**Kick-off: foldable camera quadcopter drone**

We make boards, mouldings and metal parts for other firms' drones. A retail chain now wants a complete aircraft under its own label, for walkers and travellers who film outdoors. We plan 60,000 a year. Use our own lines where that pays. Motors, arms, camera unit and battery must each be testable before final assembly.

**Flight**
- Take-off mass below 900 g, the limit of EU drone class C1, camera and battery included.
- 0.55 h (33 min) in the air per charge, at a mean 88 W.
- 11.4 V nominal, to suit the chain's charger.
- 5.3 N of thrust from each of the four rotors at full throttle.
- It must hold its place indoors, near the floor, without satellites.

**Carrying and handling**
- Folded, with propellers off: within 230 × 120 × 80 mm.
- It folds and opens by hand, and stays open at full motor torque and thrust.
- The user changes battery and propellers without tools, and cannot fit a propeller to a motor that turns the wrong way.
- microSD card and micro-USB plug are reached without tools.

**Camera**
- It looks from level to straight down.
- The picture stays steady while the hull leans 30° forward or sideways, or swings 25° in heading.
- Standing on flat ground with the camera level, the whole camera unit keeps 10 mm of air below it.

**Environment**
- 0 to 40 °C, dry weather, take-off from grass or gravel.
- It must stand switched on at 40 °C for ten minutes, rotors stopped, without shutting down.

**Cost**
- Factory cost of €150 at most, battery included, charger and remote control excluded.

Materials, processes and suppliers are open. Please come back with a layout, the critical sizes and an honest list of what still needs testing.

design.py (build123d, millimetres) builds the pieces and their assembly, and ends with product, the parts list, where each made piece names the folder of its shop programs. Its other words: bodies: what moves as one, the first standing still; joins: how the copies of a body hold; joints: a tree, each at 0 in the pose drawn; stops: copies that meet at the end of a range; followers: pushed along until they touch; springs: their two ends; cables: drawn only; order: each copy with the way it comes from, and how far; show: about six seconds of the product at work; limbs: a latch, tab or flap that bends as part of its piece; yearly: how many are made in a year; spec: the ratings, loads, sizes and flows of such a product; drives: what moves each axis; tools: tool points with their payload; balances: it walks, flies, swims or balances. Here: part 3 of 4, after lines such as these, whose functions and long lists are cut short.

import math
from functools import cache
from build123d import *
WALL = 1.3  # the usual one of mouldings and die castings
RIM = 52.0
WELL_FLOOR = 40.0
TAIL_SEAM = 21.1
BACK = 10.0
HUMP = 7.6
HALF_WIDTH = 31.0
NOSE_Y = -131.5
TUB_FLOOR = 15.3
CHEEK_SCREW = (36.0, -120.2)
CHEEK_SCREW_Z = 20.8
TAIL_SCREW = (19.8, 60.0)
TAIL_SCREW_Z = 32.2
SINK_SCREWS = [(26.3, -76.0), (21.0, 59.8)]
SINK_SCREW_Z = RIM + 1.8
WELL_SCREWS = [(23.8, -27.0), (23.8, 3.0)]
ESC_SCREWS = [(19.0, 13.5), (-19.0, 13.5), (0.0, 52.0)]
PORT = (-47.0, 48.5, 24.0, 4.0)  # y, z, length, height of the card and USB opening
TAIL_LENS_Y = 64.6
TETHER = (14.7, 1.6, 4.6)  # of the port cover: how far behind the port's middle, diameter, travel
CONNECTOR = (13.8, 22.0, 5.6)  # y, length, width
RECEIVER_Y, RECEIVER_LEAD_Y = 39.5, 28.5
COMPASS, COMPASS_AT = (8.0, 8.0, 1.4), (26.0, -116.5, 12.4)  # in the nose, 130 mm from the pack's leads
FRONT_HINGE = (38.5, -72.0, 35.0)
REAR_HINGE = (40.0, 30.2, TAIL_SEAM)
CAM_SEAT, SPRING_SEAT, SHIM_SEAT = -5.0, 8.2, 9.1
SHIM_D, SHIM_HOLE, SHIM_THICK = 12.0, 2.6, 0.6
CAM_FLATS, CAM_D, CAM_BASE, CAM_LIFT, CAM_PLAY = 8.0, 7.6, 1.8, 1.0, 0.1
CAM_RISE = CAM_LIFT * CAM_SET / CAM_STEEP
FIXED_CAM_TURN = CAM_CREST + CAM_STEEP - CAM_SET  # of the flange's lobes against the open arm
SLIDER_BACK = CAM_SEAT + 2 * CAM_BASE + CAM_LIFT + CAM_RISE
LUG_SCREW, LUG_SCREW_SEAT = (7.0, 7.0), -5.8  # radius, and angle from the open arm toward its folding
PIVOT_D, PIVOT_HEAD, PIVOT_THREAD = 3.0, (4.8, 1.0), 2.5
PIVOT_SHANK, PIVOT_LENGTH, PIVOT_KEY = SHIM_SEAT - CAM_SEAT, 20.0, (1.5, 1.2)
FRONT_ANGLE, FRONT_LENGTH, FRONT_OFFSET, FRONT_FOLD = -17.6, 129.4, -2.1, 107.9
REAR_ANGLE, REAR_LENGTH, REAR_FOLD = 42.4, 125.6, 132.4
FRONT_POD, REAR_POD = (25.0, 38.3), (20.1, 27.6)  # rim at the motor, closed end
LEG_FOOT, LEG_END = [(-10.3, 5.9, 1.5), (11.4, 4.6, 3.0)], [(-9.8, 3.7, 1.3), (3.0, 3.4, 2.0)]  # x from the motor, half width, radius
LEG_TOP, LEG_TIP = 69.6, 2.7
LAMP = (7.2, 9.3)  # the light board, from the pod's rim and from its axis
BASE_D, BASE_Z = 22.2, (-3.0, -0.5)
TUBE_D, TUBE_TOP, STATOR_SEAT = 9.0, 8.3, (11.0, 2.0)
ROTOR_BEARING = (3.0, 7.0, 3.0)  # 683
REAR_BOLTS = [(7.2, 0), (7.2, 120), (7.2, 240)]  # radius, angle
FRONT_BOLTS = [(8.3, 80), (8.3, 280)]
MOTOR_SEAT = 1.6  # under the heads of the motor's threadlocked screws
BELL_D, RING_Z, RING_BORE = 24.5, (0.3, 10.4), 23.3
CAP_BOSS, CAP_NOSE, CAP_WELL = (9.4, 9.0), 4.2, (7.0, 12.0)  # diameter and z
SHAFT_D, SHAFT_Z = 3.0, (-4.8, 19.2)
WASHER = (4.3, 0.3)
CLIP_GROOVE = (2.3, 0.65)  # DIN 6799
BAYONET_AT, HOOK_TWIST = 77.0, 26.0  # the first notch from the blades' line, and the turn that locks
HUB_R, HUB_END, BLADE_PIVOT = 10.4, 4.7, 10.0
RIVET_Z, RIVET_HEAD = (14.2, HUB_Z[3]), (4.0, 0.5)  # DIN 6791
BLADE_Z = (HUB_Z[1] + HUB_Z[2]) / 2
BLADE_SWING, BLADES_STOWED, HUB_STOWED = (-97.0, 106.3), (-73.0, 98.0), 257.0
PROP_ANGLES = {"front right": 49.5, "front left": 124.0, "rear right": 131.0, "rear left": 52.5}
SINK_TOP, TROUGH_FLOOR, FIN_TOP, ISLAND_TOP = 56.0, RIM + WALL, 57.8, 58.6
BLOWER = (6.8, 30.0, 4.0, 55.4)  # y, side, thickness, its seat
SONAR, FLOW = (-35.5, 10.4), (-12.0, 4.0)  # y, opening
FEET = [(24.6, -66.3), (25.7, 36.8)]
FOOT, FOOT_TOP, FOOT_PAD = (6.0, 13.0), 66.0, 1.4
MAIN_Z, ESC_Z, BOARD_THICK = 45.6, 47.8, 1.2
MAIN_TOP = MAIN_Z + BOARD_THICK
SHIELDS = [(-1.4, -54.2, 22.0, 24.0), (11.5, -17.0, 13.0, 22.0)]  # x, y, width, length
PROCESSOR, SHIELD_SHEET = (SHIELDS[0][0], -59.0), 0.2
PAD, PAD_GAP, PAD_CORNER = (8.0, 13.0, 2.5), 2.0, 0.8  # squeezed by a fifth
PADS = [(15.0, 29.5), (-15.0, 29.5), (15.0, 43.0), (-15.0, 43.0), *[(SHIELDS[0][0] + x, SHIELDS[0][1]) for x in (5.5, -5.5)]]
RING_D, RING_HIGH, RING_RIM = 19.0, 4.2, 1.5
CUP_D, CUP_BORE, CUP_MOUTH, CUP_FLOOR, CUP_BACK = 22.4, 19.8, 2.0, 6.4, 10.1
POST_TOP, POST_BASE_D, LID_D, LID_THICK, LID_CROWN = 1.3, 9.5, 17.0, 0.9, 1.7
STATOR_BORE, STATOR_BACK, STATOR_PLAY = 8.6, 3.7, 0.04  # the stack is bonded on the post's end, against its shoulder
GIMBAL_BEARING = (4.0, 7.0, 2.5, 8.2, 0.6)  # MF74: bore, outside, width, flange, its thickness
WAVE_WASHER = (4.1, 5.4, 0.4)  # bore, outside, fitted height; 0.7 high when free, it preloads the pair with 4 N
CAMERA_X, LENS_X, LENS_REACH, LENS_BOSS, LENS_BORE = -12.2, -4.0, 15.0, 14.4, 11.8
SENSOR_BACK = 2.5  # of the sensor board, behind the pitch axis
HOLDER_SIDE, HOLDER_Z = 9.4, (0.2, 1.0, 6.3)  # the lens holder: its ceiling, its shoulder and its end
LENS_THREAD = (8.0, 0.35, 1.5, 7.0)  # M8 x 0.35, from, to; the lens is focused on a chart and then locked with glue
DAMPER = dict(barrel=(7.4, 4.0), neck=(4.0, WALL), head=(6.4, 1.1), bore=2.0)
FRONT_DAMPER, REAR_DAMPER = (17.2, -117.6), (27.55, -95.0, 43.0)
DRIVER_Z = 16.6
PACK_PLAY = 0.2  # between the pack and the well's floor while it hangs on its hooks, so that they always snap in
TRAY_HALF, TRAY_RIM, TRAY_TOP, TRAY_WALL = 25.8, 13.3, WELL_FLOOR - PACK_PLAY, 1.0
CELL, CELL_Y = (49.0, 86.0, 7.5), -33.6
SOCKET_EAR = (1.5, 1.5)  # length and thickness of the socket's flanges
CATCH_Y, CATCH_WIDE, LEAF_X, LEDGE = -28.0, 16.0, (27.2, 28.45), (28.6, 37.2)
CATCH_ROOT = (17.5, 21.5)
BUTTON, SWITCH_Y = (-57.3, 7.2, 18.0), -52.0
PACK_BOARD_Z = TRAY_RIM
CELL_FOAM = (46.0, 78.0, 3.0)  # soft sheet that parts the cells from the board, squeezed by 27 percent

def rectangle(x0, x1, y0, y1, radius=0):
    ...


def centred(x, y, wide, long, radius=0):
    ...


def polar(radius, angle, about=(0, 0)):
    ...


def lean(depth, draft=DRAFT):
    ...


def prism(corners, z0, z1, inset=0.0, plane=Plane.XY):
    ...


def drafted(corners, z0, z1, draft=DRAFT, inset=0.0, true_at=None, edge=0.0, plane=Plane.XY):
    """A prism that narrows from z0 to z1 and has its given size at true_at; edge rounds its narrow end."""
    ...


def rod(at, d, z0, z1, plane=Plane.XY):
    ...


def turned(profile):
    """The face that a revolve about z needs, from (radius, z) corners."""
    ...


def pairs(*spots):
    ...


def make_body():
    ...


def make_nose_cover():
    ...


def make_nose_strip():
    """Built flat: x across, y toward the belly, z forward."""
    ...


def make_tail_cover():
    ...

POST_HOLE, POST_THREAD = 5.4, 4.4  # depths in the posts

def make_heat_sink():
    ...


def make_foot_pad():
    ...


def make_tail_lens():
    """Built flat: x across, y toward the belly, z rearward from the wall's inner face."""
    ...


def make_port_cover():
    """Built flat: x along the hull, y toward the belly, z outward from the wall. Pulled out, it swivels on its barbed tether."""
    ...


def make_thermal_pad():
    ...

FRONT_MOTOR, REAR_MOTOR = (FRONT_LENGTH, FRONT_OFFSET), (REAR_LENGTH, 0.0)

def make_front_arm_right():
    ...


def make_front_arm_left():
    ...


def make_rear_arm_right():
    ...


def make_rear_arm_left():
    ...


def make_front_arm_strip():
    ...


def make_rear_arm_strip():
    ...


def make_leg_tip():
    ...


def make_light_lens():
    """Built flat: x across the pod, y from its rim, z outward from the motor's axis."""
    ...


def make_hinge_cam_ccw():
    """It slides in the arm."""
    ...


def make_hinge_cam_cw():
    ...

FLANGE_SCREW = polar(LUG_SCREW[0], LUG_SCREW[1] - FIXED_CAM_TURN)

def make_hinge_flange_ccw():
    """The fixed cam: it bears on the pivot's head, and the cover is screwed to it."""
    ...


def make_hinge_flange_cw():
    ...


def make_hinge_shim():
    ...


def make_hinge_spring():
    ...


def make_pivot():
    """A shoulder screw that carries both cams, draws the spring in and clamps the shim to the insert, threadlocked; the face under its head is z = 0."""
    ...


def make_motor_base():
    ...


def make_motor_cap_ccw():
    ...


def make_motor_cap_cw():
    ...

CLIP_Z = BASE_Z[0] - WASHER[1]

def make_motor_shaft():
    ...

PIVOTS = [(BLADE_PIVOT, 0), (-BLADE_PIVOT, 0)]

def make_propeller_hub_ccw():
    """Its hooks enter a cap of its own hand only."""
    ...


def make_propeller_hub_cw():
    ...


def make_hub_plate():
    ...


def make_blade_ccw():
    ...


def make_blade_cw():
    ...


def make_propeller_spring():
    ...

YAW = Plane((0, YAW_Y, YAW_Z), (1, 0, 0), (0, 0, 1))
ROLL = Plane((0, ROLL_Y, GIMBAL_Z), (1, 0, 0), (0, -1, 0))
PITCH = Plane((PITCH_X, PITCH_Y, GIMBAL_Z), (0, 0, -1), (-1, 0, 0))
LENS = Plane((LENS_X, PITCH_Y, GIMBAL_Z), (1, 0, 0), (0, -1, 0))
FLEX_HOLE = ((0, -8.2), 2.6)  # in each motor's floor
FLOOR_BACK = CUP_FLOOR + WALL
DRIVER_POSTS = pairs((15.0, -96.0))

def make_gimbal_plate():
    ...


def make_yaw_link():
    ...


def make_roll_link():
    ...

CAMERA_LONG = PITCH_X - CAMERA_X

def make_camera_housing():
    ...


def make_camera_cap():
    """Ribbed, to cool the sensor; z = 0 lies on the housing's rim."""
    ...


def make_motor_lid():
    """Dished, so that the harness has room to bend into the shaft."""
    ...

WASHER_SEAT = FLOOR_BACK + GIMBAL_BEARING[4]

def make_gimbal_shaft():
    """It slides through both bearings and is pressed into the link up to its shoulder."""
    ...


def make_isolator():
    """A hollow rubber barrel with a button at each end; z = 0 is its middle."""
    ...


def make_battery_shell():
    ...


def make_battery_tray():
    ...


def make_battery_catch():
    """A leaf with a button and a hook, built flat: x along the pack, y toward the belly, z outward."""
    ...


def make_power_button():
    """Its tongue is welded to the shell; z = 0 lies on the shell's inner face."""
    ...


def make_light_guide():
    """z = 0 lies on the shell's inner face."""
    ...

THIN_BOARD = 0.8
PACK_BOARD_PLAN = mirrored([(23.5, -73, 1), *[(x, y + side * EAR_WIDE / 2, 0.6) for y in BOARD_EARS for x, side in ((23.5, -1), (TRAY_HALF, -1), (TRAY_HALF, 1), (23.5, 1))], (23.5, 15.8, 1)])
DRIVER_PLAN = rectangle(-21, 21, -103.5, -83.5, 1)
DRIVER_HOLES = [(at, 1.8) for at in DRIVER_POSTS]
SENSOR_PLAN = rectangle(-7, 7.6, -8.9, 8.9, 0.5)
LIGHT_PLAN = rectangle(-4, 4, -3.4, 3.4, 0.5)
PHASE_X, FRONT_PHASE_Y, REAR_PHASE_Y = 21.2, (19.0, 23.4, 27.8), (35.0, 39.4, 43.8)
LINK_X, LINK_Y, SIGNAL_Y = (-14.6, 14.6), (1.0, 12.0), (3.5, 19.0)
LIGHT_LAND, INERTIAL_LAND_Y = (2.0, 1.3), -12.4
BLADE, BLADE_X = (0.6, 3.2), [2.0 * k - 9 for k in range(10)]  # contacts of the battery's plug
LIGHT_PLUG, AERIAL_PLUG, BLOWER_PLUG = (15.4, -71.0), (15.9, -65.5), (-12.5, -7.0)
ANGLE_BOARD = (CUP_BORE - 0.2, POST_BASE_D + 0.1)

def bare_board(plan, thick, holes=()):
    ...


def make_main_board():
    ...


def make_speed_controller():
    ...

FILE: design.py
def make_battery_board():
    return bare_board(PACK_BOARD_PLAN, THIN_BOARD)


def make_gimbal_board():
    return bare_board(DRIVER_PLAN, THIN_BOARD, DRIVER_HOLES)


def make_sensor_board():
    return bare_board(SENSOR_PLAN, THIN_BOARD)


def make_light_board():
    return bare_board(LIGHT_PLAN, THIN_BOARD)


def make_angle_board():
    with BuildPart() as board:
        with BuildSketch():
            Circle(ANGLE_BOARD[0] / 2)
            Circle(ANGLE_BOARD[1] / 2, mode=Mode.SUBTRACT)
            with Locations((0, FLEX_HOLE[0][1] - 2)):
                SlotCenterToCenter(4, FLEX_HOLE[1], 90, mode=Mode.SUBTRACT)
        extrude(amount=THIN_BOARD)
    return board.part


# ---------------------------------------------------------------- bought parts
def ring(outside, bore, z0, z1):
    with BuildPart() as piece:
        with BuildSketch(Plane.XY.offset(z0)):
            Circle(outside / 2)
            Circle(bore / 2, mode=Mode.SUBTRACT)
        extrude(amount=z1 - z0)
    return piece.part


def pan_screw(d, length, head, high, point):
    with BuildPart() as screw:
        revolve(turned([(0, high), (head / 2, high, 0.45 * high), (head / 2, 0), (d / 2, 0), (d / 2, point[0] - length), (point[1] / 2, -length), (0, -length)]), Axis.Z)
        with BuildSketch(Plane.XY.offset(high)):
            Rectangle(0.55 * head, 0.12 * head)
            Rectangle(0.12 * head, 0.55 * head)
        extrude(amount=-0.6 * high, mode=Mode.SUBTRACT)
    return screw.part


def cap_screw(length):
    """ISO 4762 M2."""
    with BuildPart() as screw:
        revolve(turned([(0, 2), (1.9, 2, 0.2), (1.9, 0), (1, 0), (1, 0.24 - length), (0.75, -length), (0, -length)]), Axis.Z)
        with BuildSketch(Plane.XY.offset(2)):
            RegularPolygon(0.75, 6, major_radius=False)
        extrude(amount=-1.1, mode=Mode.SUBTRACT)
    return screw.part


def make_rivet():
    """DIN 6791, its tail rolled over."""
    grip, (head, high) = RIVET_Z[1] - RIVET_Z[0], RIVET_HEAD
    with BuildPart() as rivet:
        revolve(turned([(0, high), (head / 2, high, 0.4), (head / 2, 0), (1, 0), (1, -grip), (head / 2 - 0.2, -grip), (head / 2 - 0.2, -grip - high, 0.4), (0.6, -grip - high), (0.6, 1 - grip), (0, 1.3 - grip)]), Axis.Z)
    return rivet.part


def make_shaft_clip():
    with BuildPart() as clip:
        with BuildSketch():
            Circle(3)
            Circle(CLIP_GROOVE[0] / 2, mode=Mode.SUBTRACT)
            Polygon((0, -0.97), (1, -0.97), (3.1, -1.5), (3.1, 1.5), (1, 0.97), (0, 0.97), align=None, mode=Mode.SUBTRACT)
        extrude(amount=0.6)
    return clip.part


def wound_stator(outside, bore, teeth, stack, coils):
    """Teeth with their shoes between the heights of stack, and a coil round each between those of coils."""
    root, tip = bore / 2 + 1.2, outside / 2 - 0.7
    wide = 2 * root * math.tan(math.pi / teeth) * 0.92
    with BuildPart() as stator:
        with BuildSketch(Plane.XY.offset(stack[0])):
            Circle(outside / 2)
            Circle(tip - 0.1, mode=Mode.SUBTRACT)
            with PolarLocations(tip, teeth, 180 / teeth):
                Rectangle(2, 0.9, mode=Mode.SUBTRACT)
            Circle(root + 0.2)
            Circle(bore / 2, mode=Mode.SUBTRACT)
        extrude(amount=stack[1] - stack[0])
        coil_body = prism(rectangle(-wide / 2, wide / 2, *coils, wide / 2 - 0.2), root, tip, plane=Plane.YZ)
        add([coil_body.rotate(Axis.Z, 360 * k / teeth) for k in range(teeth)])
    return stator.part


def magnet_ring(outside, yoke, bore, poles, ring_z, magnet_z):
    with BuildPart() as rotor:
        with BuildSketch(Plane.XY.offset(magnet_z[0])):
            Circle(yoke / 2 + 0.1)
            Circle(bore / 2, mode=Mode.SUBTRACT)
            with PolarLocations(bore / 2, poles):
                Rectangle(4, 0.8, mode=Mode.SUBTRACT)
        extrude(amount=magnet_z[1] - magnet_z[0])
        add(ring(outside, yoke, *ring_z))
    return rotor.part


def flanged_bearing():
    """The outer ring, and the inner one in one with the track of its balls; the flange lies on z = 0."""
    bore, outside, wide, flange, thick = GIMBAL_BEARING
    pitch, ball = (outside + bore) / 4, 0.4
    groove, track = (Solid.make_torus(pitch, radius, Plane.XY.offset(thick - wide / 2)) for radius in (ball + 0.02, ball))
    with BuildPart() as outer:
        add([ring(outside, 2 * pitch + 0.3, thick - wide, 0), ring(flange, 2 * pitch + 0.3, 0, thick)])
        add(groove, mode=Mode.SUBTRACT)
    with BuildPart() as inner:
        add([ring(2 * pitch - 0.3, bore, thick - wide, thick), track])
    return outer.part, inner.part


def make_camera_lens():
    """z = 0 on the pitch axis, +z forward. Its rim floats 0.4 before the housing's shoulder, so that it can be focused."""
    (d, _, start, end), front, rim, under = LENS_THREAD, LENS_REACH - 0.2, LENS_BORE / 2 - 0.15, LENS_REACH - 2.6
    with BuildPart() as lens:
        revolve(turned([(0, start), (d / 2 - 0.3, start), (d / 2, start + 0.3), (d / 2, end), (4.4, end + 0.4), (4.4, under), (rim, under), (rim, front), (4.4, front), (3.4, front - 1), (2.6, front - 1), (1.4, front - 0.5, 3), (0, front - 0.5)]), Axis.Z)
    return lens.part


def make_lens_holder():
    """It stands on the sensor board, round the sensor, and keeps the lens square to it."""
    foot, (ceiling, shoulder, end) = THIN_BOARD - SENSOR_BACK, HOLDER_Z
    with BuildPart() as holder:
        add([prism(centred(0, 0, HOLDER_SIDE, HOLDER_SIDE, 0.5), foot, shoulder), rod((0, 0), HOLDER_SIDE - 0.2, shoulder, end)])
        add([prism(centred(0, 0, HOLDER_SIDE - 1, HOLDER_SIDE - 1), foot, ceiling), rod((0, 0), LENS_THREAD[0], foot, end)], mode=Mode.SUBTRACT)
    return holder.part


def make_sonar():
    high = ISLAND_TOP - MAIN_Z - BOARD_THICK - 0.2
    with BuildPart() as sonar:
        revolve(turned([(0, 0), (5.4, 0), (5.4, high - 2), (5.05, high - 1.6), (5.05, high), (4.1, high), (4.1, high - 0.5), (0, high - 0.5)]), Axis.Z)
    return sonar.part


def make_flow_camera():
    with BuildPart() as camera:
        add(prism(centred(0, 0, 6.4, 6.4, 0.5), 0, 6))
        add(rod((0, 0), FLOW[1] - 0.2, 6, ISLAND_TOP - MAIN_Z - BOARD_THICK - 0.5))
    return camera.part


def make_blower():
    """z = 0 is its closed back; it draws air in at its face and blows it out toward +y."""
    _, side, thick, _ = BLOWER
    with BuildPart() as blower:
        add(prism(centred(0, 0, side, side, 1.5), 0, -thick))
        add([rod((0, 0), 19, -0.8, -thick), prism(rectangle(-12, 12, 0, side), -0.8, 0.7 - thick)], mode=Mode.SUBTRACT)
        add(rod((0, 0), 11, -0.8, 0.3 - thick))
        add([prism(rectangle(5, 9, -0.2, 0.2), -1.1, 0.9 - thick).rotate(Axis.Z, 24 * k) for k in range(15)])
    return blower.part


def shield_can(wide, long):
    high = RIM - PAD_GAP - MAIN_TOP
    with BuildPart() as can:
        add(drafted(centred(0, 0, wide, long, 1), 0, high, 0, edge=0.4))
        add(prism(centred(0, 0, wide, long, 1), 0, high - SHIELD_SHEET, SHIELD_SHEET), mode=Mode.SUBTRACT)
    return can.part


def make_battery_plug():
    """Ten blades of 0.6 x 3.2 with tapered tips, 15 A each: four carry plus and five minus."""
    with BuildPart() as plug:
        add(prism(centred(0, 0, *CONNECTOR[1:], 0.8), WELL_FLOOR + 0.1, ESC_Z))
        add([prism(centred(x, 0, *BLADE), WELL_FLOOR - 4.4, WELL_FLOOR + 0.1) for x in BLADE_X])
        add([drafted(centred(x, 0, *BLADE), WELL_FLOOR - 4.4, WELL_FLOOR - 5, 15) for x in BLADE_X])
    return plug.part


def make_battery_socket():
    (_, long, wide), (ear, thick), top = CONNECTOR, SOCKET_EAR, TRAY_TOP - 0.05
    slots = [centred(x, 0, BLADE[0] + 0.04, BLADE[1] + 0.3) for x in BLADE_X]
    with BuildPart() as socket:
        add([prism(centred(0, 0, long, wide, 0.5), WELL_FLOOR - 9, top, 0.3), prism(centred(0, 0, long + 2 * ear, wide, 0.5), TRAY_TOP - thick, top, 0.3)])
        add([prism(slot, WELL_FLOOR - 5.8, WELL_FLOOR) for slot in slots], mode=Mode.SUBTRACT)
        add([drafted(slot, top + 0.1, top - 0.8, 28, true_at=top - 0.8) for slot in slots], mode=Mode.SUBTRACT)  # funnels
    return socket.part


def make_receiver():
    """A ceramic patch on its board; z = 0 is the patch's face."""
    with BuildPart() as receiver:
        add(prism(centred(0, 0, 25, 25, 2), 0, 4))
        add(prism(centred(0, 0, 28, 28, 1), 4, 5))
        add(prism(centred(0, 0, 16, 16, 0.5), 5, 7.4))
    return receiver.part


def block(wide, long, high, radius=0.5):
    with BuildPart() as piece:
        with BuildSketch():
            RectangleRounded(wide, long, radius)
        extrude(amount=high)
    return piece.part


def make_cell():
    """A pouch, with its soft edges."""
    with BuildPart() as cell:
        add(block(*CELL, 1.5))
        fillet(cell.edges().filter_by(Plane.XY), 0.5)
    return cell.part


INERTIAL, INERTIAL_AT, FOAM_THICK = (12.0, 12.0), (-11.5, -21.0), 1.5
ANTENNA, ANTENNA_Z = (4.0, 18.0, 0.6), 57.2


def make_cell_foam():
    return block(*CELL_FOAM, PAD_CORNER)


def make_sensor_foam():
    return block(*INERTIAL, FOAM_THICK, PAD_CORNER)


# ---------------------------------------------------------------- places
def place(x=0.0, y=0.0, z=0.0, turn=0.0, over=False):
    """Turned about z, and turned over about its own x if asked."""
    return Location((x, y, z), (0, 0, turn)) * Location((0, 0, 0), (180 * over, 0, 0))


class Corner:
    """One arm with its hinge, motor and propeller."""

    def __init__(self, name, number):
        self.name, self.number, self.front = name, number, name.startswith("front")
        self.side = 1 if name.endswith("right") else -1
        x, self.y, self.level = FRONT_HINGE if self.front else REAR_HINGE
        self.x, angle = self.side * x, FRONT_ANGLE if self.front else REAR_ANGLE
        self.angle = angle if self.side > 0 else 180 - angle
        self.hand = self.side if self.front else -self.side  # 1: it folds anticlockwise about z, and its rotor turns anticlockwise seen from above in flight
        self.fold = FRONT_FOLD if self.front else REAR_FOLD
        self.arm = place(self.x, self.y, 0, self.angle)
        along_beam, beside = FRONT_MOTOR if self.front else REAR_MOTOR
        self.beam = self.arm * place(0, self.side * beside)
        self.motor = self.beam * place(along_beam, 0, (FRONT_POD if self.front else REAR_POD)[0], over=True)
        self.rotor = self.motor * place(turn=self.angle - PROP_ANGLES[name])
        self.blades = [self.rotor * place(turn=turn) * place(BLADE_PIVOT, 0, BLADE_Z) for turn in (0, 180)]
        self.bolts = [self.motor * place(*polar(*bolt), BASE_Z[0] - MOTOR_SEAT, over=True) for bolt in (FRONT_BOLTS if self.front else REAR_BOLTS)]
        self.flange, self.cam = self.hinge(CAM_SEAT, self.hand * FIXED_CAM_TURN), self.hinge(SLIDER_BACK, over=True)
        self.lug_screw = self.hinge(LUG_SCREW_SEAT, self.hand * LUG_SCREW[1]) * place(LUG_SCREW[0], over=True)
        self.lamp = self.motor * Plane((0, 0, 0), (0, -1, 0), (1, 0, 0)).location

    def hinge(self, z, turn=0.0, over=False):
        return place(self.x, self.y, self.level + z, self.angle + turn, over)


CORNERS = [Corner(name, k + 1) for k, name in enumerate(PROP_ANGLES)]
FRONTS, REARS = CORNERS[:2], CORNERS[2:]
CCW, CW = [c for c in CORNERS if c.hand > 0], [c for c in CORNERS if c.hand < 0]
GIMBAL = [plane.location for plane in (YAW, ROLL, PITCH)]
GIMBAL_BEARINGS = [motor * seat for motor in GIMBAL for seat in (place(z=-POST_TOP), place(z=-FLOOR_BACK, over=True))]
ROTOR_BEARINGS = [c.motor * place(z=z) for c in CORNERS for z in (BASE_Z[0], TUBE_TOP - ROTOR_BEARING[2])]
DAMPER_HALF = DAMPER["barrel"][1] / 2
ISOLATORS = [place(*at, TUB_FLOOR + DAMPER_HALF) for at in pairs(FRONT_DAMPER)] + [Location(at, (0, 90, 0)) for at in pairs((REAR_DAMPER[0] - DAMPER_HALF, *REAR_DAMPER[1:]))]
CATCHES = [Plane((0, CATCH_Y, 0), (0, side, 0), (side, 0, 0)).location for side in (1, -1)]
SHELL_SCREWS = [place(*at, SINK_SCREW_Z) for at in pairs(*SINK_SCREWS)] + [place(*at, CHEEK_SCREW_Z) for at in pairs(CHEEK_SCREW)] + [place(*at, TAIL_SCREW_Z, over=True) for at in pairs(TAIL_SCREW)] + [place(*at, ESC_Z + BOARD_THICK) for at in ESC_SCREWS]
ANTENNA_SEAT = place(FRONT_LENGTH + LEG_FOOT[0][0] + WALL + 0.32, 0, ANTENNA_Z) * Location((0, 0, 0), (0, 90.9, 0)) * place(turn=90)
CELL_Z = [TRAY_TOP - TRAY_WALL - CELL[2] * (k + 1) for k in range(3)]

if __name__ == "__main__":
    gimbal_stator = wound_stator(16, STATOR_BORE, 9, (-STATOR_BACK, -POST_TOP), (-4.4, -0.6))
    gimbal_ring = magnet_ring(RING_D, 18, 16.4, 12, (-RING_HIGH, 0), (-RING_HIGH, -0.6))
    gimbal_outer, gimbal_inner = flanged_bearing()
    wave_washer = ring(WAVE_WASHER[1], WAVE_WASHER[0], -WAVE_WASHER[2], 0)
    stator = wound_stator(20, TUBE_D + 0.04, 12, (STATOR_SEAT[1], 8), (0.5, 9.5))

    rotor_ring = magnet_ring(BELL_D, RING_BORE, 20.5, 14, RING_Z, (1.6, 8.6))
    inner_ring, outer_ring = ring(4.3, SHAFT_D, 0, ROTOR_BEARING[2]), ring(ROTOR_BEARING[1], 4.7, 0, ROTOR_BEARING[2])
    front_strip, rear_strip, leg_tip, light_lens, light_board = make_front_arm_strip(), make_rear_arm_strip(), make_leg_tip(), make_light_lens(), make_light_board()
    cam_cw, hinge_spring, pivot, insert, shim = make_hinge_cam_cw(), make_hinge_spring(), make_pivot(), ring(3.5, PIVOT_THREAD, -4, 0), make_hinge_shim()
    flange_cw, hub_cw = make_hinge_flange_cw(), make_propeller_hub_cw()
    base, shaft, washer, clip = make_motor_base(), make_motor_shaft(), ring(WASHER[0], SHAFT_D + 0.1, 0, WASHER[1]), make_shaft_clip()
    cap_cw, blade_cw, hub_plate, rivet, propeller_spring = make_motor_cap_cw(), make_blade_cw(), make_hub_plate(), make_rivet(), make_propeller_spring()
    gimbal_shaft, angle_board, lid, isolator = make_gimbal_shaft(), make_angle_board(), make_motor_lid(), make_isolator()
    foot_pad, thermal_pad, catch, cell, antenna = make_foot_pad(), make_thermal_pad(), make_battery_catch(), make_cell(), block(*ANTENNA)
    shell_screw, board_screw, motor_screw, well_screw = pan_screw(1.9, 6.5, 3.6, 1.58, (1.52, 0.4)), pan_screw(1.6, 3, 3.2, 1.3, (0.19, 1.2)), cap_screw(4), cap_screw(6)
    assembly = Compound(children=[
        place() * make_body(),  # Body-1
        place() * make_nose_cover(),  # Nose cover-1
        place() * make_tail_cover(),  # Tail cover-1
        Plane((0, NOSE_Y, 0), (1, 0, 0), (0, -1, 0)).location * make_nose_strip(),  # Nose strip-1
        place() * make_heat_sink(),  # Heat sink-1
        *[place(*at, FOOT_TOP) * foot_pad for at in pairs(*FEET)],  # Foot pad
        *[place(*at, RIM - PAD[2]) * thermal_pad for at in PADS],  # Thermal pad
        place(*PROCESSOR, RIM - PAD_GAP - SHIELD_SHEET - PAD[2]) * thermal_pad,  # Thermal pad-7
        place(0, BLOWER[0], BLOWER[3]) * make_blower(),  # Blower-1
        Plane((0, TAIL_LENS_Y, 0), (-1, 0, 0), (0, 1, 0)).location * make_tail_lens(),  # Tail lens-1
        Plane((HALF_WIDTH - lean(PORT[1] - 2.8 - TAIL_SEAM), *PORT[:2]), (0, 1, 0), (1, 0, 0)).location * make_port_cover(),  # Port cover-1
        *[at * shell_screw for at in SHELL_SCREWS],  # Shell screw
        *[place(*at, MAIN_Z - WALL, over=True) * well_screw for at in pairs(*WELL_SCREWS)],  # Well screw
        place(z=MAIN_Z) * make_main_board(),  # Main board-1
        place(*SHIELDS[0][:2], MAIN_TOP) * shield_can(*SHIELDS[0][2:]),  # Processor shield-1
        place(*SHIELDS[1][:2], MAIN_TOP) * shield_can(*SHIELDS[1][2:]),  # Radio shield-1
        place(0, SONAR[0], MAIN_TOP) * make_sonar(),  # Ultrasonic ranger-1
        place(0, FLOW[0], MAIN_TOP) * make_flow_camera(),  # Flow camera-1
        place(*INERTIAL_AT, MAIN_TOP) * make_sensor_foam(),  # Sensor foam-1
        place(*INERTIAL_AT, MAIN_TOP + FOAM_THICK) * block(*INERTIAL, 3),  # Inertial unit-1
        place(z=ESC_Z) * make_speed_controller(),  # Speed controller-1
        place(0, CONNECTOR[0]) * make_battery_plug(),  # Battery plug-1
        place(0, RECEIVER_Y, HUMP + WALL) * make_receiver(),  # Satellite receiver-1
        place(*COMPASS_AT) * block(*COMPASS),  # Compass-1
        place() * make_battery_shell(),  # Battery shell-1
        place() * make_battery_tray(),  # Battery tray-1
        *[at * catch for at in CATCHES],  # Battery catch
        *[place(0, CELL_Y, z) * cell for z in CELL_Z],  # Cell
        place(0, CONNECTOR[0]) * make_battery_socket(),  # Battery socket-1
        Location((0, 0, PACK_BOARD_Z + THIN_BOARD), (0, 180, 0)) * make_battery_board(),  # Battery board-1
        place(0, CELL_Y, PACK_BOARD_Z + THIN_BOARD) * make_cell_foam(),  # Cell foam-1
        place(0, BUTTON[0], BACK + WALL) * make_power_button(),  # Power button-1
        place(z=BACK + WALL) * make_light_guide(),  # Light guide-1
        FRONTS[0].arm * make_front_arm_right(),  # Front arm right-1
        FRONTS[1].arm * make_front_arm_left(),  # Front arm left-1
        REARS[0].arm * make_rear_arm_right(),  # Rear arm right-1
        REARS[1].arm * make_rear_arm_left(),  # Rear arm left-1
        *[c.beam * front_strip for c in FRONTS],  # Front arm strip
        *[c.beam * rear_strip for c in REARS],  # Rear arm strip
        *[c.beam * place(FRONT_LENGTH, 0, LEG_TOP) * leg_tip for c in FRONTS],  # Leg tip
        *[c.lamp * light_lens for c in FRONTS],  # Light lens
        *[c.lamp * place(0, LAMP[0], LAMP[1] - THIN_BOARD) * light_board for c in FRONTS],  # Light board
        *[c.beam * ANTENNA_SEAT * antenna for c in FRONTS],  # Antenna
        *[c.cam * make_hinge_cam_ccw() for c in CCW],  # Hinge cam CCW
        *[c.cam * cam_cw for c in CW],  # Hinge cam CW
        *[c.flange * make_hinge_flange_ccw() for c in CCW],  # Hinge flange CCW
        *[c.flange * flange_cw for c in CW],  # Hinge flange CW
        *[c.lug_screw * board_screw for c in CORNERS],  # Lug screw
        *[c.hinge(SLIDER_BACK) * hinge_spring for c in CORNERS],  # Hinge spring
        *[c.hinge(SHIM_SEAT) * shim for c in CORNERS],  # Hinge shim
        *[c.hinge(SHIM_SEAT + SHIM_THICK, over=True) * insert for c in CORNERS],  # Hinge insert
        *[c.hinge(CAM_SEAT, over=True) * pivot for c in CORNERS],  # Pivot
        *[c.motor * base for c in CORNERS],  # Motor base
        *[c.motor * stator for c in CORNERS],  # Motor stator
        *[at * outer_ring for at in ROTOR_BEARINGS],  # Motor bearing outer ring
        *[at * inner_ring for at in ROTOR_BEARINGS],  # Motor bearing inner ring
        *[at * motor_screw for c in CORNERS for at in c.bolts],  # Motor screw
        *[c.rotor * rotor_ring for c in CORNERS],  # Motor magnet ring
        *[c.rotor * make_motor_cap_ccw() for c in CCW],  # Motor cap CCW
        *[c.rotor * cap_cw for c in CW],  # Motor cap CW
        *[c.rotor * shaft for c in CORNERS],  # Motor shaft
        *[c.rotor * place(z=CLIP_Z) * washer for c in CORNERS],  # Shaft washer
        *[c.rotor * place(z=CLIP_Z - 0.6) * clip for c in CORNERS],  # Shaft clip
        *[c.rotor * make_propeller_hub_ccw() for c in CCW],  # Propeller hub CCW
        *[c.rotor * hub_cw for c in CW],  # Propeller hub CW
        *[c.rotor * hub_plate for c in CORNERS],  # Hub plate
        *[c.rotor * place(z=CAP_WELL[1]) * propeller_spring for c in CORNERS],  # Propeller spring
        *[c.rotor * place(*at, RIVET_Z[1]) * rivet for c in CORNERS for at in PIVOTS],  # Blade rivet
        *[at * make_blade_ccw() for c in CCW for at in c.blades],  # Blade CCW
        *[at * blade_cw for c in CW for at in c.blades],  # Blade CW
        place() * make_gimbal_plate(),  # Gimbal plate-1
        *[at * isolator for at in ISOLATORS],  # Isolator
        Location((0, 0, DRIVER_Z + THIN_BOARD), (0, 180, 0)) * make_gimbal_board(),  # Gimbal board-1
        *[place(*at, DRIVER_Z, over=True) * board_screw for at in DRIVER_POSTS],  # Gimbal board screw
        place() * make_yaw_link(),  # Yaw link-1
        place() * make_roll_link(),  # Roll link-1
        place() * make_camera_housing(),  # Camera housing-1
        PITCH.location * place(z=CAMERA_LONG) * make_camera_cap(),  # Camera cap-1
        LENS.location * make_camera_lens(),  # Camera lens-1
        LENS.location * make_lens_holder(),  # Lens holder-1
        LENS.location * place(z=-SENSOR_BACK) * make_sensor_board(),  # Sensor board-1
        *[at * gimbal_stator for at in GIMBAL],  # Gimbal stator
        *[at * gimbal_ring for at in GIMBAL],  # Gimbal magnet ring
        *[at * place(z=-CUP_FLOOR) * angle_board for at in GIMBAL],  # Angle board
        *[at * gimbal_shaft for at in GIMBAL],  # Gimbal shaft
        *[at * place(z=-WASHER_SEAT) * wave_washer for at in GIMBAL],  # Wave washer
        *[at * gimbal_outer for at in GIMBAL_BEARINGS],  # Gimbal bearing outer ring
        *[at * gimbal_inner for at in GIMBAL_BEARINGS],  # Gimbal bearing inner ring
        *[at * place(z=LID_THICK - CUP_BACK, over=True) * lid for at in GIMBAL[1:]],  # Motor lid
    ])


# ---------------------------------------------------------------- product
WHITE, GREY, LIGHT_GREY = "#e9eaea plastic", "#9a9b9c plastic", "#b4b5b6 plastic"
GIMBAL_PAINT = "#aaabac paint"


def made(name, material, finish, **more):
    return {name: {"folder": name.lower().replace(" ", "_"), "material": material, "finish": finish, **more}}


def bought(name, what, finish=None, grams=None, material=None, **more):
    return {name: {key: value for key, value in dict(bought=what, finish=finish, grams=grams, material=material, **more).items() if value}}


def thread(male, d, pitch, start, end, at=(0, 0)):
    return [{"male": male, "d": d, "pitch": pitch, "from": [*at, start], "to": [*at, end]}]


def copies(name, *numbers):
    return [f"{name}-{n}" for n in numbers or (1,)]


def count(name, many):
    return copies(name, *range(1, many + 1))


def spot(at, x=0.0, y=0.0, z=0.0):
    return [round(v, 3) for v in (at * Location((x, y, z))).position]


def way(at, x=0.0, y=0.0, z=1.0):
    return [round(a - b, 3) for a, b in zip(spot(at, x, y, z), spot(at))]


MOTOR_KIT = "frameless brushless outrunner motor 2006, 12 slots, 14 poles, 1000 KV, 11.4 V 12 A"
GIMBAL_KIT = "frameless brushless gimbal motor, stator 16 x 2.4, 9 slots, 12 poles, 11.4 V 0.4 A"
FLANGED = "flanged ball bearing MF74ZZ 4 x 7 x 2.5"
pieces = {
    **made("Body", "PC-ABS", WHITE), **made("Nose cover", "PC-ABS", WHITE), **made("Tail cover", "PC-ABS", WHITE),
    **made("Nose strip", "PC", "black plastic"), **made("Tail lens", "PC", "clear"), **made("Port cover", "TPE", WHITE),
    **made("Heat sink", "aluminium A380", "#a3a4a6 paint", threads=[{"male": False, "d": 2, "pitch": 0.4, "from": [*at, MAIN_TOP], "to": [*at, MAIN_TOP + POST_THREAD]} for at in pairs(*WELL_SCREWS)]),
    **made("Foot pad", "TPE", LIGHT_GREY), **made("Thermal pad", "silicone", "#9db7e8 plastic"), **made("Sensor foam", "foam", "black plastic"), **made("Cell foam", "foam", "black plastic"),
    **made("Main board", "FR4", "green"), **made("Speed controller", "FR4", "green"), **made("Battery board", "FR4", "green"), **made("Gimbal board", "FR4", "green"),
    **made("Sensor board", "FR4", "green"), **made("Angle board", "FR4", "green"), **made("Light board", "FR4", "green"),
    **made("Battery shell", "PC-ABS V0", WHITE), **made("Battery tray", "PC-ABS V0", WHITE), **made("Battery catch", "PC-ABS V0", WHITE),
    **made("Power button", "PC-ABS V0", LIGHT_GREY), **made("Light guide", "PC", "clear"),
    **made("Front arm right", "PA6-GF30", WHITE), **made("Front arm left", "PA6-GF30", WHITE), **made("Rear arm right", "PA6-GF30", WHITE), **made("Rear arm left", "PA6-GF30", WHITE),
    **made("Front arm strip", "PA6-GF30", LIGHT_GREY), **made("Rear arm strip", "PA6-GF30", LIGHT_GREY), **made("Leg tip", "TPE", LIGHT_GREY), **made("Light lens", "PC", "#c4c6c8 plastic"),
    **made("Hinge cam CCW", "stainless steel 420", "stainless steel"), **made("Hinge cam CW", "stainless steel 420", "stainless steel"), **made("Hinge spring", "spring steel", "blackened steel"),
    **made("Hinge flange CCW", "stainless steel 420", "stainless steel", threads=thread(False, 1.6, 0.35, 0, CAM_BASE, FLANGE_SCREW)),
    **made("Hinge flange CW", "stainless steel 420", "stainless steel", threads=thread(False, 1.6, 0.35, 0, CAM_BASE, (FLANGE_SCREW[0], -FLANGE_SCREW[1]))),
    **made("Hinge shim", "stainless spring steel 301", "stainless steel"),
    **made("Pivot", "bolt steel 23MnB4", "nickel", threads=[{"male": True, "d": PIVOT_THREAD, "pitch": 0.45, "from": [0, 0, -PIVOT_SHANK - 0.5], "to": [0, 0, -PIVOT_LENGTH]}]),
    **made("Motor base", "aluminium 6061-T6", "aluminium"), **made("Motor cap CCW", "aluminium 6061-T6", "aluminium"), **made("Motor cap CW", "aluminium 6061-T6", "aluminium"),
    **made("Motor shaft", "stainless steel 420", "stainless steel"),
    **made("Propeller hub CCW", "PA6-GF30", GREY), **made("Propeller hub CW", "PA6-GF30", GREY), **made("Hub plate", "PA6-GF30", GREY), **made("Blade CCW", "PA6-GF30", "#a4a5a6 plastic"), **made("Blade CW", "PA6-GF30", "#a4a5a6 plastic"),
    **made("Propeller spring", "stainless steel 304", "stainless steel"),
    **made("Gimbal plate", "aluminium A380", GIMBAL_PAINT), **made("Yaw link", "aluminium A380", GIMBAL_PAINT), **made("Roll link", "aluminium A380", GIMBAL_PAINT),
    **made("Camera housing", "aluminium A380", GIMBAL_PAINT), **made("Camera cap", "aluminium A380", GIMBAL_PAINT), **made("Motor lid", "PC-ABS", "#aaabac plastic"),
    **made("Gimbal shaft", "stainless steel 303", "stainless steel"), **made("Isolator", "silicone", LIGHT_GREY),
    **bought("Shell screw", "TAPPING 1.9x6.5"), **bought("Well screw", "ISO4762 M2x6"), **bought("Motor screw", "ISO4762 M2x4"), **bought("Gimbal board screw", "ISO7045 M1.6x3"),
    **bought("Lug screw", "ISO7045 M1.6x3"), **bought("Hinge insert", "INSERT M2.5x4"), **bought("Shaft clip", "DIN6799 2.3"),
    **bought("Blade rivet", "semi-tubular pan head rivet DIN 6791 2 x 7", "zinc steel", material="steel"),
    **bought("Wave washer", "wave spring washer 4.1 x 5.4 x 0.08, 0.7 high when free, 4 N at 0.4", "stainless steel", 0.01, "steel"),
    **bought("Shaft washer", "brass washer 3.1 x 4.3 x 0.3", "brass", material="brass"),
    **bought("Motor bearing outer ring", "BEARING 683"), **bought("Motor bearing inner ring", "BEARING 683"),
    **bought("Gimbal bearing outer ring", FLANGED, "steel", 0.24, "steel"), **bought("Gimbal bearing inner ring", FLANGED, "steel", 0.14, "steel"),
    **bought("Motor stator", MOTOR_KIT, "copper", 12, "steel"), **bought("Motor magnet ring", MOTOR_KIT, "#7d8184 paint", 7.5, "steel"),
    **bought("Gimbal stator", GIMBAL_KIT, "copper", 2.6, "steel"), **bought("Gimbal magnet ring", GIMBAL_KIT, "blackened steel", 1.8, "steel"),
    **bought("Camera lens", "camera lens M8 x 0.35, 3.54 mm f/2.0, 80 degrees", "black plastic", 2.5, "glass", threads=thread(True, *LENS_THREAD)),
    **bought("Lens holder", "board lens holder M8 x 0.35", "black plastic", 0.2, "plastic", threads=thread(False, *LENS_THREAD[:2], HOLDER_Z[0], HOLDER_Z[2])),
    **bought("Compass", "three-axis compass module with lead, 3.3 V", "green", 0.3, "plastic"),
    **bought("Blower", "blower fan 30 x 30 x 4, 5 V 0.5 W", "black plastic", 4, "plastic"),
    **bought("Processor shield", "board shield can 22 x 24 x 3.2", "nickel", material="nickel silver"), **bought("Radio shield", "board shield can 13 x 22 x 3.2", "nickel", material="nickel silver"),
    **bought("Ultrasonic ranger", "ultrasonic ranging sensor 40 kHz, 10 mm, 3.3 V", "#8b8c8e plastic", 1.5, "plastic"), **bought("Flow camera", "optical flow camera module 3.3 V", "black plastic", 0.6, "plastic"),
    **bought("Inertial unit", "inertial sensor module with barometer, 3.3 V", "black plastic", 2.5, "plastic"),
    **bought("Satellite receiver", "GPS and GLONASS receiver module with 25 mm patch antenna, 3.3 V", "#c9b38c plastic", 13, "ceramic"),
    **bought("Antenna", "printed dipole antenna 5.8 GHz with coax lead", "black plastic", 0.3, "plastic"),
    **bought("Battery plug", "blade connector 10-way, 2 mm pitch, 15 A a blade, 60 A", "black plastic", 2, "plastic"), **bought("Battery socket", "flanged blade socket 10-way, 2 mm pitch, 15 A a blade, 60 A", "black plastic", 2, "plastic"),
    **bought("Cell", "lithium polymer pouch cell 754986, 3.8 V 4500 mAh 15 C", "aluminium", 71, "plastic"),
}

UP, DOWN = [0, 0, 1], [0, 0, -1]
BATTERY = ["Battery shell-1", "Battery tray-1", *count("Battery catch", 2), *count("Cell", 3), "Battery socket-1", "Battery board-1", "Cell foam-1", "Power button-1", "Light guide-1"]
bodies = {"fuselage": ["Body-1"], "battery": BATTERY, "port cover": ["Port cover-1"]}
joins = [
    ["Nose strip-1", "Nose cover-1", "glue"], ["Tail lens-1", "Body-1", "glue"],
    ["Blower-1", "Heat sink-1", "glue"], ["Satellite receiver-1", "Tail cover-1", "glue"], ["Compass-1", "Nose cover-1", "glue"], ["Battery plug-1", "Speed controller-1", "solder"],
    *[[pad, "Heat sink-1", "press"] for pad in count("Foot pad", 4)], *[[pad, "Heat sink-1", "glue"] for pad in count("Thermal pad", len(PADS))],
    *[[f"{part}-1", "Main board-1", "solder"] for part in ("Processor shield", "Radio shield", "Ultrasonic ranger", "Flow camera")],
    ["Thermal pad-7", "Processor shield-1", "glue"], ["Sensor foam-1", "Main board-1", "glue"], ["Inertial unit-1", "Sensor foam-1", "glue"],
    *[[isolator, holder, "snap"] for isolator in count("Isolator", 4) for holder in ("Body-1", "Gimbal plate-1")],
    ["Battery tray-1", "Battery shell-1", "weld"], ["Power button-1", "Battery shell-1", "weld"], ["Light guide-1", "Battery shell-1", "glue"],
    *[[catch, "Battery tray-1", "weld"] for catch in count("Battery catch", 2)], ["Battery socket-1", "Battery tray-1", "glue"],
    ["Cell foam-1", "Battery board-1", "glue"], ["Cell foam-1", "Cell-3", "glue"], ["Cell-1", "Battery tray-1", "glue"], ["Cell-2", "Cell-1", "glue"], ["Cell-3", "Cell-2", "glue"],
    ["Camera cap-1", "Camera housing-1", "glue"], ["Camera lens-1", "Lens holder-1", "glue"], ["Lens holder-1", "Sensor board-1", "glue"], ["Sensor board-1", "Camera housing-1", "glue"],
    ["Motor lid-1", "Yaw link-1", "glue"], ["Motor lid-2", "Roll link-1", "glue"],
]
joints, stops, followers, springs, drives, corner_steps, arm_steps = [], [], [], [], [], [], []


def put(*names, come=None, travel=20, **more):
    return {"put": list(names), **({"from": come, "travel": travel} if come else {}), **more}


def group(name, *steps):
    return {"group": name, "steps": list(steps)}


def stowed(corner, turns=0):
    """Its propeller turned across the arm, with both blades folded: the rear ones toward the hinge, the front ones away from it."""
    return {f"{corner.name} rotor": (corner.hand * (PROP_ANGLES[corner.name] - corner.angle) + HUB_STOWED - 180 * corner.front) % 360 + 360 * turns, f"{corner.name} blade 1": BLADES_STOWED[0], f"{corner.name} blade 2": BLADES_STOWED[1]}


for c in CORNERS:
    n, hand = c.number, "CCW" if c.hand > 0 else "CW"
    k = (CCW if c.hand > 0 else CW).index(c) + 1  # among the rotors of its hand
    m = (FRONTS if c.front else REARS).index(c) + 1  # among the front or the rear arms
    end, side = c.name.split()
    arm, strip = f"{end.title()} arm {side}-1", f"{end.title()} arm strip-{m}"
    fixed_cam, slider, spring = f"Hinge flange {hand}-{k}", f"Hinge cam {hand}-{k}", f"Hinge spring-{n}"
    base, stator, magnets, cap, shaft = f"Motor base-{n}", f"Motor stator-{n}", f"Motor magnet ring-{n}", f"Motor cap {hand}-{k}", f"Motor shaft-{n}"
    hub, plate, blades, rivets = f"Propeller hub {hand}-{k}", f"Hub plate-{n}", copies(f"Blade {hand}", 2 * k - 1, 2 * k), copies("Blade rivet", 2 * n - 1, 2 * n)
    outers, inners = copies("Motor bearing outer ring", 2 * n - 1, 2 * n), copies("Motor bearing inner ring", 2 * n - 1, 2 * n)
    first = sum(len(other.bolts) for other in CORNERS[: n - 1]) + 1
    screws = copies("Motor screw", *range(first, first + len(c.bolts)))
    leg_parts = [f"{part}-{m}" for part in ("Leg tip", "Light lens", "Light board", "Antenna")] if c.front else []
    bodies[f"{c.name} arm"] = [arm, strip, spring, base, stator, *outers, *screws, *leg_parts]
    bodies[f"{c.name} cam"] = [slider]
    bodies[f"{c.name} rotor"] = [cap, magnets, shaft, *inners, f"Shaft washer-{n}", f"Shaft clip-{n}", hub, plate, f"Propeller spring-{n}", *rivets]
    joins += [[strip, arm, "glue"], [stator, base, "glue"], [magnets, cap, "press"], [shaft, cap, "press"], [f"Shaft clip-{n}", shaft, "snap"], [f"Propeller spring-{n}", hub, "press"]]
    joins += [[rivet, held, "stake"] for rivet in rivets for held in (hub, plate)]  # the hollow tail is rolled over
    joins.append([f"Hinge insert-{n}", "Body-1", "press"])
    joins.append([hub, cap, "snap"])  # a bayonet: pushed down against its spring and turned, it comes off without a tool
    joins += [[outer, base, "press"] for outer in outers] + [[inner, shaft, "glue"] for inner in inners]  # a slip fit with retaining compound
    if c.front:
        tip, lens, lamp, antenna = leg_parts
        joins += [[tip, arm, "press"], [lens, arm, "glue"], [lamp, lens, "glue"], [antenna, arm, "glue"]]
    fold, rotor = f"{c.name} fold", f"{c.name} rotor"
    behind = REARS[m - 1]
    before = {**stowed(FRONTS[m - 1]), **stowed(behind), **({f"{behind.name} fold": behind.fold} if c.front else {})}
    joints += [
        {"name": fold, "type": "hinge", "on": "fuselage", "moves": f"{c.name} arm", "at": spot(c.hinge(0)), "axis": [0, 0, c.hand], "range": [0, c.fold], "holds_by": [slider, fixed_cam], "after": before},
        {"name": f"{c.name} cam", "type": "slide", "on": f"{c.name} arm", "moves": f"{c.name} cam", "at": spot(c.hinge(SLIDER_BACK)), "axis": UP, "range": [-CAM_RISE, CAM_LIFT]},
        {"name": rotor, "type": "hinge", "on": f"{c.name} arm", "moves": rotor, "at": spot(c.motor), "axis": [0, 0, -c.hand]},
    ]
    stops += [{"joint": fold, "at": 0, "between": [arm, "Body-1"]}, {"joint": fold, "at": c.fold, "between": [arm, "Body-1" if c.front else "Nose cover-1"]}]
    followers.append({"joint": f"{c.name} cam", "between": [slider, fixed_cam], "toward": -1})
    springs.append({"copy": spring, "from": [f"{c.name} cam", spot(c.hinge(SLIDER_BACK))], "to": [f"{c.name} arm", spot(c.hinge(SPRING_SEAT))]})
    drives.append({"joint": rotor, "by": [stator, magnets], "rated": 0.06, "peak": 0.11, "speed": 54000})
    for j, blade in enumerate(blades):
        name = f"{c.name} blade {j + 1}"
        bodies[name] = [blade]
        joints.append({"name": name, "type": "hinge", "on": rotor, "moves": name, "at": spot(c.blades[j]), "axis": [0, 0, -c.hand], "range": list(BLADE_SWING)})
        stops += [{"joint": name, "at": at, "between": [blade, hub]} for at in BLADE_SWING]
    corner_steps += [
        group(f"bell {n}", put(cap), put(shaft, come=DOWN, travel=25), put(magnets, come=UP)),
        group(f"motor {n}", put(base), put(outers[0], inners[0], come=UP), put(outers[1], inners[1], come=DOWN), put(stator, come=DOWN), put(f"@bell {n}", come=DOWN, travel=25), put(f"Shaft washer-{n}", come=UP), put(f"Shaft clip-{n}", come=way(c.rotor, -1, 0, 0))),
        *([group(f"lamp {n}", put(lens), put(lamp, come=way(c.lamp, 0, 0, -1)))] if c.front else []),
        group(f"arm {n}", put(arm), *([put(antenna, come=DOWN, travel=50), put(f"@lamp {n}", come=DOWN), put(tip, come=UP)] if c.front else []), put(f"@motor {n}", come=DOWN), put(*screws, come=UP, travel=45), put(strip, come=UP), put(f"Hinge shim-{n}", come=UP)),
        group(f"cartridge {n}", put(f"Pivot-{n}"), put(fixed_cam, come=UP, travel=25), put(slider, come=UP, travel=25), put(spring, come=UP, travel=25)),
        group(f"propeller {n}", put(hub), put(*blades, come=DOWN), put(plate, come=DOWN), put(*rivets, come=DOWN), put(f"Propeller spring-{n}", come=UP)),
    ]
    arm_steps += [put(f"Hinge insert-{n}", come=DOWN, travel=40), put(f"@arm {n}", come=DOWN, travel=70), put(f"@cartridge {n}", come=DOWN, travel=40)]

GIMBAL_AXES = [("yaw", "fuselage", "Gimbal plate-1", "Yaw link-1", [-30, 30]), ("roll", "yaw", "Yaw link-1", "Roll link-1", [-35, 35]), ("pitch", "roll", "Roll link-1", "Camera housing-1", [-40, 110])]
bodies.update({"yaw": ["Yaw link-1", "Motor lid-1"], "roll": ["Roll link-1", "Motor lid-2"], "pitch": ["Camera housing-1", "Camera cap-1", "Camera lens-1", "Lens holder-1", "Sensor board-1"]})
stator_steps, ring_steps, shaft_steps = [], [], []
for n, ((axis, carrier, fixed, moving, limits), at) in enumerate(zip(GIMBAL_AXES, GIMBAL), 1):
    stator, magnets, board, shaft = (f"{part}-{n}" for part in ("Gimbal stator", "Gimbal magnet ring", "Angle board", "Gimbal shaft"))
    outers, inners = copies("Gimbal bearing outer ring", 2 * n - 1, 2 * n), copies("Gimbal bearing inner ring", 2 * n - 1, 2 * n)
    bodies[carrier] += [stator, board, *outers]
    bodies[axis] += [magnets, shaft, f"Wave washer-{n}", *inners]
    joins += [[stator, fixed, "glue"], [board, fixed, "glue"], [magnets, moving, "glue"], [shaft, moving, "press"], *[[outer, fixed, "press"] for outer in outers]]
    joints.append({"name": axis, "type": "hinge", "on": carrier, "moves": axis, "at": spot(at), "axis": way(at), "range": limits})
    drives.append({"joint": axis, "by": [stator, magnets], "rated": 0.005, "peak": 0.009, "speed": 100})
    ahead, back = way(at), way(at, z=-1)
    stator_steps.append([put(fixed), put(board, come=ahead), put(stator, come=ahead), put(outers[0], inners[0], come=ahead), put(outers[1], inners[1], come=back)])
    ring_steps.append(put(magnets, come=back))
    corner_steps.append(group(f"{axis} shaft", put(shaft), put(f"Wave washer-{n}", come=ahead)))
    shaft_steps.append(put(f"@{axis} shaft", come=back))

CATCH_BEND = 4.4
limbs = [{"name": f"catch {n}", "of": f"Battery catch-{n}", "box": [[-12, CATCH_ROOT[1] + 0.5, 25], [12, 42, 34]], "at": spot(at, 0, CATCH_ROOT[1] + 0.5, sum(LEAF_X) / 2), "axis": way(at, -1, 0, 0), "range": [0, CATCH_BEND]} for n, at in enumerate(CATCHES, 1)]
joints.append({"name": "battery", "type": "slide", "on": "fuselage", "moves": "battery", "at": [0, CELL_Y, WELL_FLOOR], "axis": DOWN, "range": [-PACK_PLAY, 35], "comes_out": True, "lifted": True, "holds_by": ["catch 1", "Body-1"], "after": {"catch 1": CATCH_BEND, "catch 2": CATCH_BEND}})
joints.append({"name": "port cover", "type": "turn-slide", "on": "fuselage", "moves": "port cover", "at": [HALF_WIDTH, PORT[0] + TETHER[0], PORT[1]], "axis": [1, 0, 0], "range": {"slide": [0, TETHER[2]]}, "after": {"port cover.slide": TETHER[2]}, "holds_by": ["Port cover-1", "Body-1"]})
stops += [{"joint": "battery", "at": -PACK_PLAY, "between": ["Battery tray-1", "Body-1"]}, *[{"joint": "port cover.slide", "at": at, "between": ["Port cover-1", "Body-1"]} for at in (0, TETHER[2])]]
BUTTON_ROOT = -BUTTON[2] / 2 - 1
limbs.append({"name": "power button", "of": "Power button-1", "box": [[-6, BUTTON_ROOT, -3], [6, 11, 3]], "at": [0, BUTTON[0] + BUTTON_ROOT, BACK + WALL + 0.5], "axis": [1, 0, 0], "range": [0, 1.5]})

LEFT, RIGHT, AHEAD, BEHIND = [-1, 0, 0], [1, 0, 0], [0, -1, 0], [0, 1, 0]
order = [
    *corner_steps,
    group("sensor", put("Sensor board-1"), put("Lens holder-1", come=AHEAD)),
    group("camera", put("Camera housing-1"), ring_steps[2], put("@sensor", come=LEFT), put("Camera lens-1", come=AHEAD), put("Camera cap-1", come=LEFT)),
    group("roll link", *stator_steps[2], ring_steps[1], put("@camera", come=LEFT, travel=35), shaft_steps[2], put("Motor lid-2", come=RIGHT)),
    group("yaw link", *stator_steps[1], ring_steps[0], put("@roll link", come=AHEAD, travel=35), shaft_steps[1], put("Motor lid-1", come=BEHIND)),
    group("gimbal", *stator_steps[0], put("@yaw link", come=UP, travel=35), shaft_steps[0], put("Gimbal board-1", come=DOWN), put(*count("Gimbal board screw", 2), come=DOWN)),
    group("tail cover", put("Tail cover-1"), put("Satellite receiver-1", come=UP)),
    group("nose cover", put("Nose cover-1"), put("Compass-1", come=UP)),
    group("speed controller", put("Speed controller-1"), put("Battery plug-1", come=DOWN)),
    group("shield", put("Processor shield-1"), put("Thermal pad-7", come=DOWN)),
    group("main board", put("Main board-1"), put("@shield", come=UP), put("Radio shield-1", "Ultrasonic ranger-1", "Flow camera-1", "Sensor foam-1", come=UP), put("Inertial unit-1", come=UP)),
    group("heat sink", put("Heat sink-1"), put(*count("Foot pad", 4), come=UP), put("Blower-1", *count("Thermal pad", len(PADS)), come=DOWN)),
    # Tabs and leads are soldered into the board from its open side, before the shell is welded on.
    group("cells", put("Battery tray-1"), put("Battery socket-1", come=UP), *[put(part, come=DOWN, travel=30) for part in (*count("Cell", 3), "Cell foam-1", "Battery board-1")], put("Battery catch-1", come=RIGHT), put("Battery catch-2", come=LEFT)),
    group("battery", put("Battery shell-1"), put("Power button-1", "Light guide-1", come=UP, travel=30), put("@cells", come=UP, travel=30)),
    put("Body-1"),
    put("@gimbal", path=[[0, 0, 8], [0, -5.5, 0], [0, 0, 45]]),
    put(*copies("Isolator", 1, 2), come=UP, travel=40), put("Isolator-3", come=LEFT, travel=8), put("Isolator-4", come=RIGHT, travel=8),
    *arm_steps,
    put("@nose cover", "@tail cover", come=DOWN, travel=40), put(*count("Lug screw", 4), *copies("Shell screw", 7, 8), come=DOWN, travel=40), put(*copies("Shell screw", 5, 6), come=UP, travel=30),
    put("Nose strip-1", come=AHEAD), put("Tail lens-1", come=UP),
    put("@speed controller", come=UP, travel=30), put(*copies("Shell screw", 9, 10, 11), come=UP), put("@main board", path=[[-0.4, 0, 0], [0, 0, 20]]),
    put("@heat sink", come=UP), put(*count("Shell screw", 4), come=UP), put(*count("Well screw", 4), come=DOWN, travel=40), put("Port cover-1", come=RIGHT),
    put("@battery", come=DOWN, travel=40),
    *[put(f"@propeller {c.number}", come=DOWN, turn={"at": spot(c.motor), "axis": [0, 0, -c.hand], "angle": HOOK_TWIST}) for c in CORNERS],
]
# Rails
#   pack, 11.4 V, 8 A hovering, 37 A at full throttle, 50 A peak: three cells (67 A) -> battery board (50 A fuse, monitor, cut-off FETs, power button) -> socket and plug (60 A) -> speed controller
#   rotor motors, 3 A hovering and 12 A peak each, cooled by their propellers' wash: each has three power stages on the speed controller, and three 20 AWG leads through hinge and arm
#   11.4 V, 2 A: speed controller -> red and black link -> main board -> gimbal flex -> gimbal board
#   5 V, 2 A: converter on the main board -> its 1 V, 1.5 V and 3.3 V converters, the radio's amplifiers, blower, and the arm lights by two leads each
#   1 V, 1.8 A and 1.5 V, 0.2 A: the video processor and the memory in its package
#   3.3 V, 0.8 A: converter on the main board -> flight controller, processor's ports, card, radio, inertial unit, ranger, flow camera; satellite receiver and compass by a lead each
#   gimbal motors, 0.4 A each: three drivers on the gimbal board; each motor's harness also reaches its angle board
#   3.3 V, 0.3 A: converter on the gimbal board -> its controller, the angle boards, and the sensor board by the camera's harness
# Video: image sensor -> camera's harness -> gimbal board -> gimbal flex -> video processor -> card, USB and radio
# There is no stop button: the firmware stops the rotors, and the battery board cuts the pack off.
PHASE_D, PHASE_PITCH, PHASE_COLOURS = 1.4, 1.45, ("black", "yellow", "red")
LEAD_START = 8.1  # from the motor's axis
cables = []


def lay(d, colour, *runs):
    """A cable of straight runs joined by bends; each run is a body and its corners."""
    owners, points = zip(*[(body, Vector(point)) for body, corners in runs for point in corners])
    ways = [(b - a).normalized() for a, b in zip(points, points[1:])]
    stations, radius = [(owners[0], points[0], ways[0])], 3.4 * d + 0.1
    for body, tip, before, after in zip(owners[1:], points[1:], ways, ways[1:]):
        half = math.radians(before.get_angle(after)) / 2
        middle = (body, tip + (after - before).normalized() * (radius / math.cos(half) - radius), (before + after).normalized())
        run = radius * math.tan(half)
        stations += [(body, tip - before * run, before), middle, (body, tip + after * run, after)] if half > 0.2 else [(body, tip - before * (run + radius / 5), before), (body, tip + after * (run + radius / 5), after)]
    stations.append((owners[-1], points[-1], ways[-1]))
    cables.append({"d": d, "finish": f"{colour} plastic", "through": [[body, [round(v, 3) for v in point], [round(v, 4) for v in heading]] for body, point, heading in stations]})


def in_arm(corner, *points):
    return f"{corner.name} arm", [spot(corner.arm, x, corner.side * y, z) for x, y, z in points]


def in_hull(side, *points):
    return "fuselage", [(side * x, y, z) for x, y, z in points]


PHASE_END = ESC_Z + BOARD_THICK + PHASE_D / 2
for k, colour in enumerate(PHASE_COLOURS):
    lane, stack = PHASE_PITCH * (k - 1), PHASE_D * k
    for c in FRONTS:  # a loop under the main board gives 25 mm of slack; folding takes 7
        x, y, pad = FRONT_LENGTH - LEAD_START, FRONT_OFFSET + lane, FRONT_PHASE_Y[2 - k]
        lay(PHASE_D, colour, in_arm(c, (x, y, FRONT_POD[0] - 0.5), (x, y, 42.7), (27, y, 42.7), (12, y - 1, 45.1 + stack / 2), (-2.4, -4.6, 45.45 + stack)),
            in_hull(c.side, (31, -72, 45.45 + stack), (23, -71.5, 42.1 + stack), (13, -72.5, 42.1 + stack), (13, -61.5, 42.1 + stack), (24.5, -61.5, 42.05 + stack), (28.2, -54, 42.05 + stack), (28.2, pad - 8, 42.05 + stack), (27.6, pad - 1.5, PHASE_END + 0.3), (PHASE_X, pad, PHASE_END)))
    for c in REARS:
        x, y, pad = REAR_LENGTH - LEAD_START, REAR_HINGE[1] + 5.45 + lane, REAR_PHASE_Y[k]
        lay(PHASE_D, colour, in_arm(c, (x, lane, REAR_POD[0] - 0.5), (x, lane, 24.5), (92, lane, 24.5), (83.5, lane, 28.9), (24, lane, 28.9), (14.5, lane, 31.6), (8.1 + 0.4 * lane, lane, 31.6)),
            in_hull(c.side, (29, y, 31.6), (21, y, 23), (12.5, pad, 30), (18, pad, 37), (27.3, pad, 37), (27.3, pad, PHASE_END + 0.1), (PHASE_X, pad, PHASE_END)))

for c in FRONTS:
    for colour, lane, z, land in (("white", 0.6, 45.2, LIGHT_LAND[0]), ("grey", -0.6, 46.0, 0)):  # arm light: the green land on the right, the red one on the left, and the return
        y, x_end, y_end = FRONT_OFFSET + lane, LIGHT_PLUG[0], LIGHT_PLUG[1] - c.side * lane
        lay(0.6, colour, in_arm(c, (FRONT_LENGTH + LAMP[1] - THIN_BOARD, FRONT_OFFSET + land, FRONT_POD[0] + LAMP[0] + LIGHT_LAND[1]), (FRONT_LENGTH - 3, y, 33.5), (FRONT_LENGTH - 7.4, y, 44.6), (30, y, 44.6), (14, 0.8, z), (5.4, 0.8, z), (2.4, 4.8, z)),
            in_hull(c.side, (30, -66.4, z + 2.2), (25, -66.4, z + 4.6), (x_end + 5, y_end, MAIN_TOP + 1.5), (x_end + 2.4, y_end, MAIN_TOP + 1.4)))
    x, (x_end, y_end) = FRONT_LENGTH + LEG_FOOT[0][0] + WALL + 1.2, AERIAL_PLUG
    lay(0.8, "black", in_arm(c, (x, FRONT_OFFSET, ANTENNA_Z - 5), (x, FRONT_OFFSET, 45.6), (30, FRONT_OFFSET, 45.6), (20, 0.7, 47), (5.6, 0.7, 47), (2.4, 4.9, 47)),
        in_hull(c.side, (29.6, -67.4, 48.1), (25, -67.4, 50.6), (x_end + 4, y_end, MAIN_TOP + 1.7), (x_end, y_end, MAIN_TOP + 1.7)))

for x, colour in zip(LINK_X, ("red", "black")):  # supply of the main board
    lay(1.0, colour, in_hull(1, (x, LINK_Y[1], PHASE_END - 0.2), (x, LINK_Y[1] - 4.5, PHASE_END - 0.2), (x, LINK_Y[0] + 3, MAIN_TOP + 0.5), (x, LINK_Y[0], MAIN_TOP + 0.5)))
lay(0.3, "white", in_hull(1, (0, SIGNAL_Y[1], PHASE_END + 0.3), (0, SIGNAL_Y[1] - 2, PHASE_END + 0.9), (0, SIGNAL_Y[0] + 6, PHASE_END + 0.9), (0, SIGNAL_Y[0] + 3, MAIN_TOP + 0.5), (0, SIGNAL_Y[0], MAIN_TOP + 0.5)))  # rotor commands
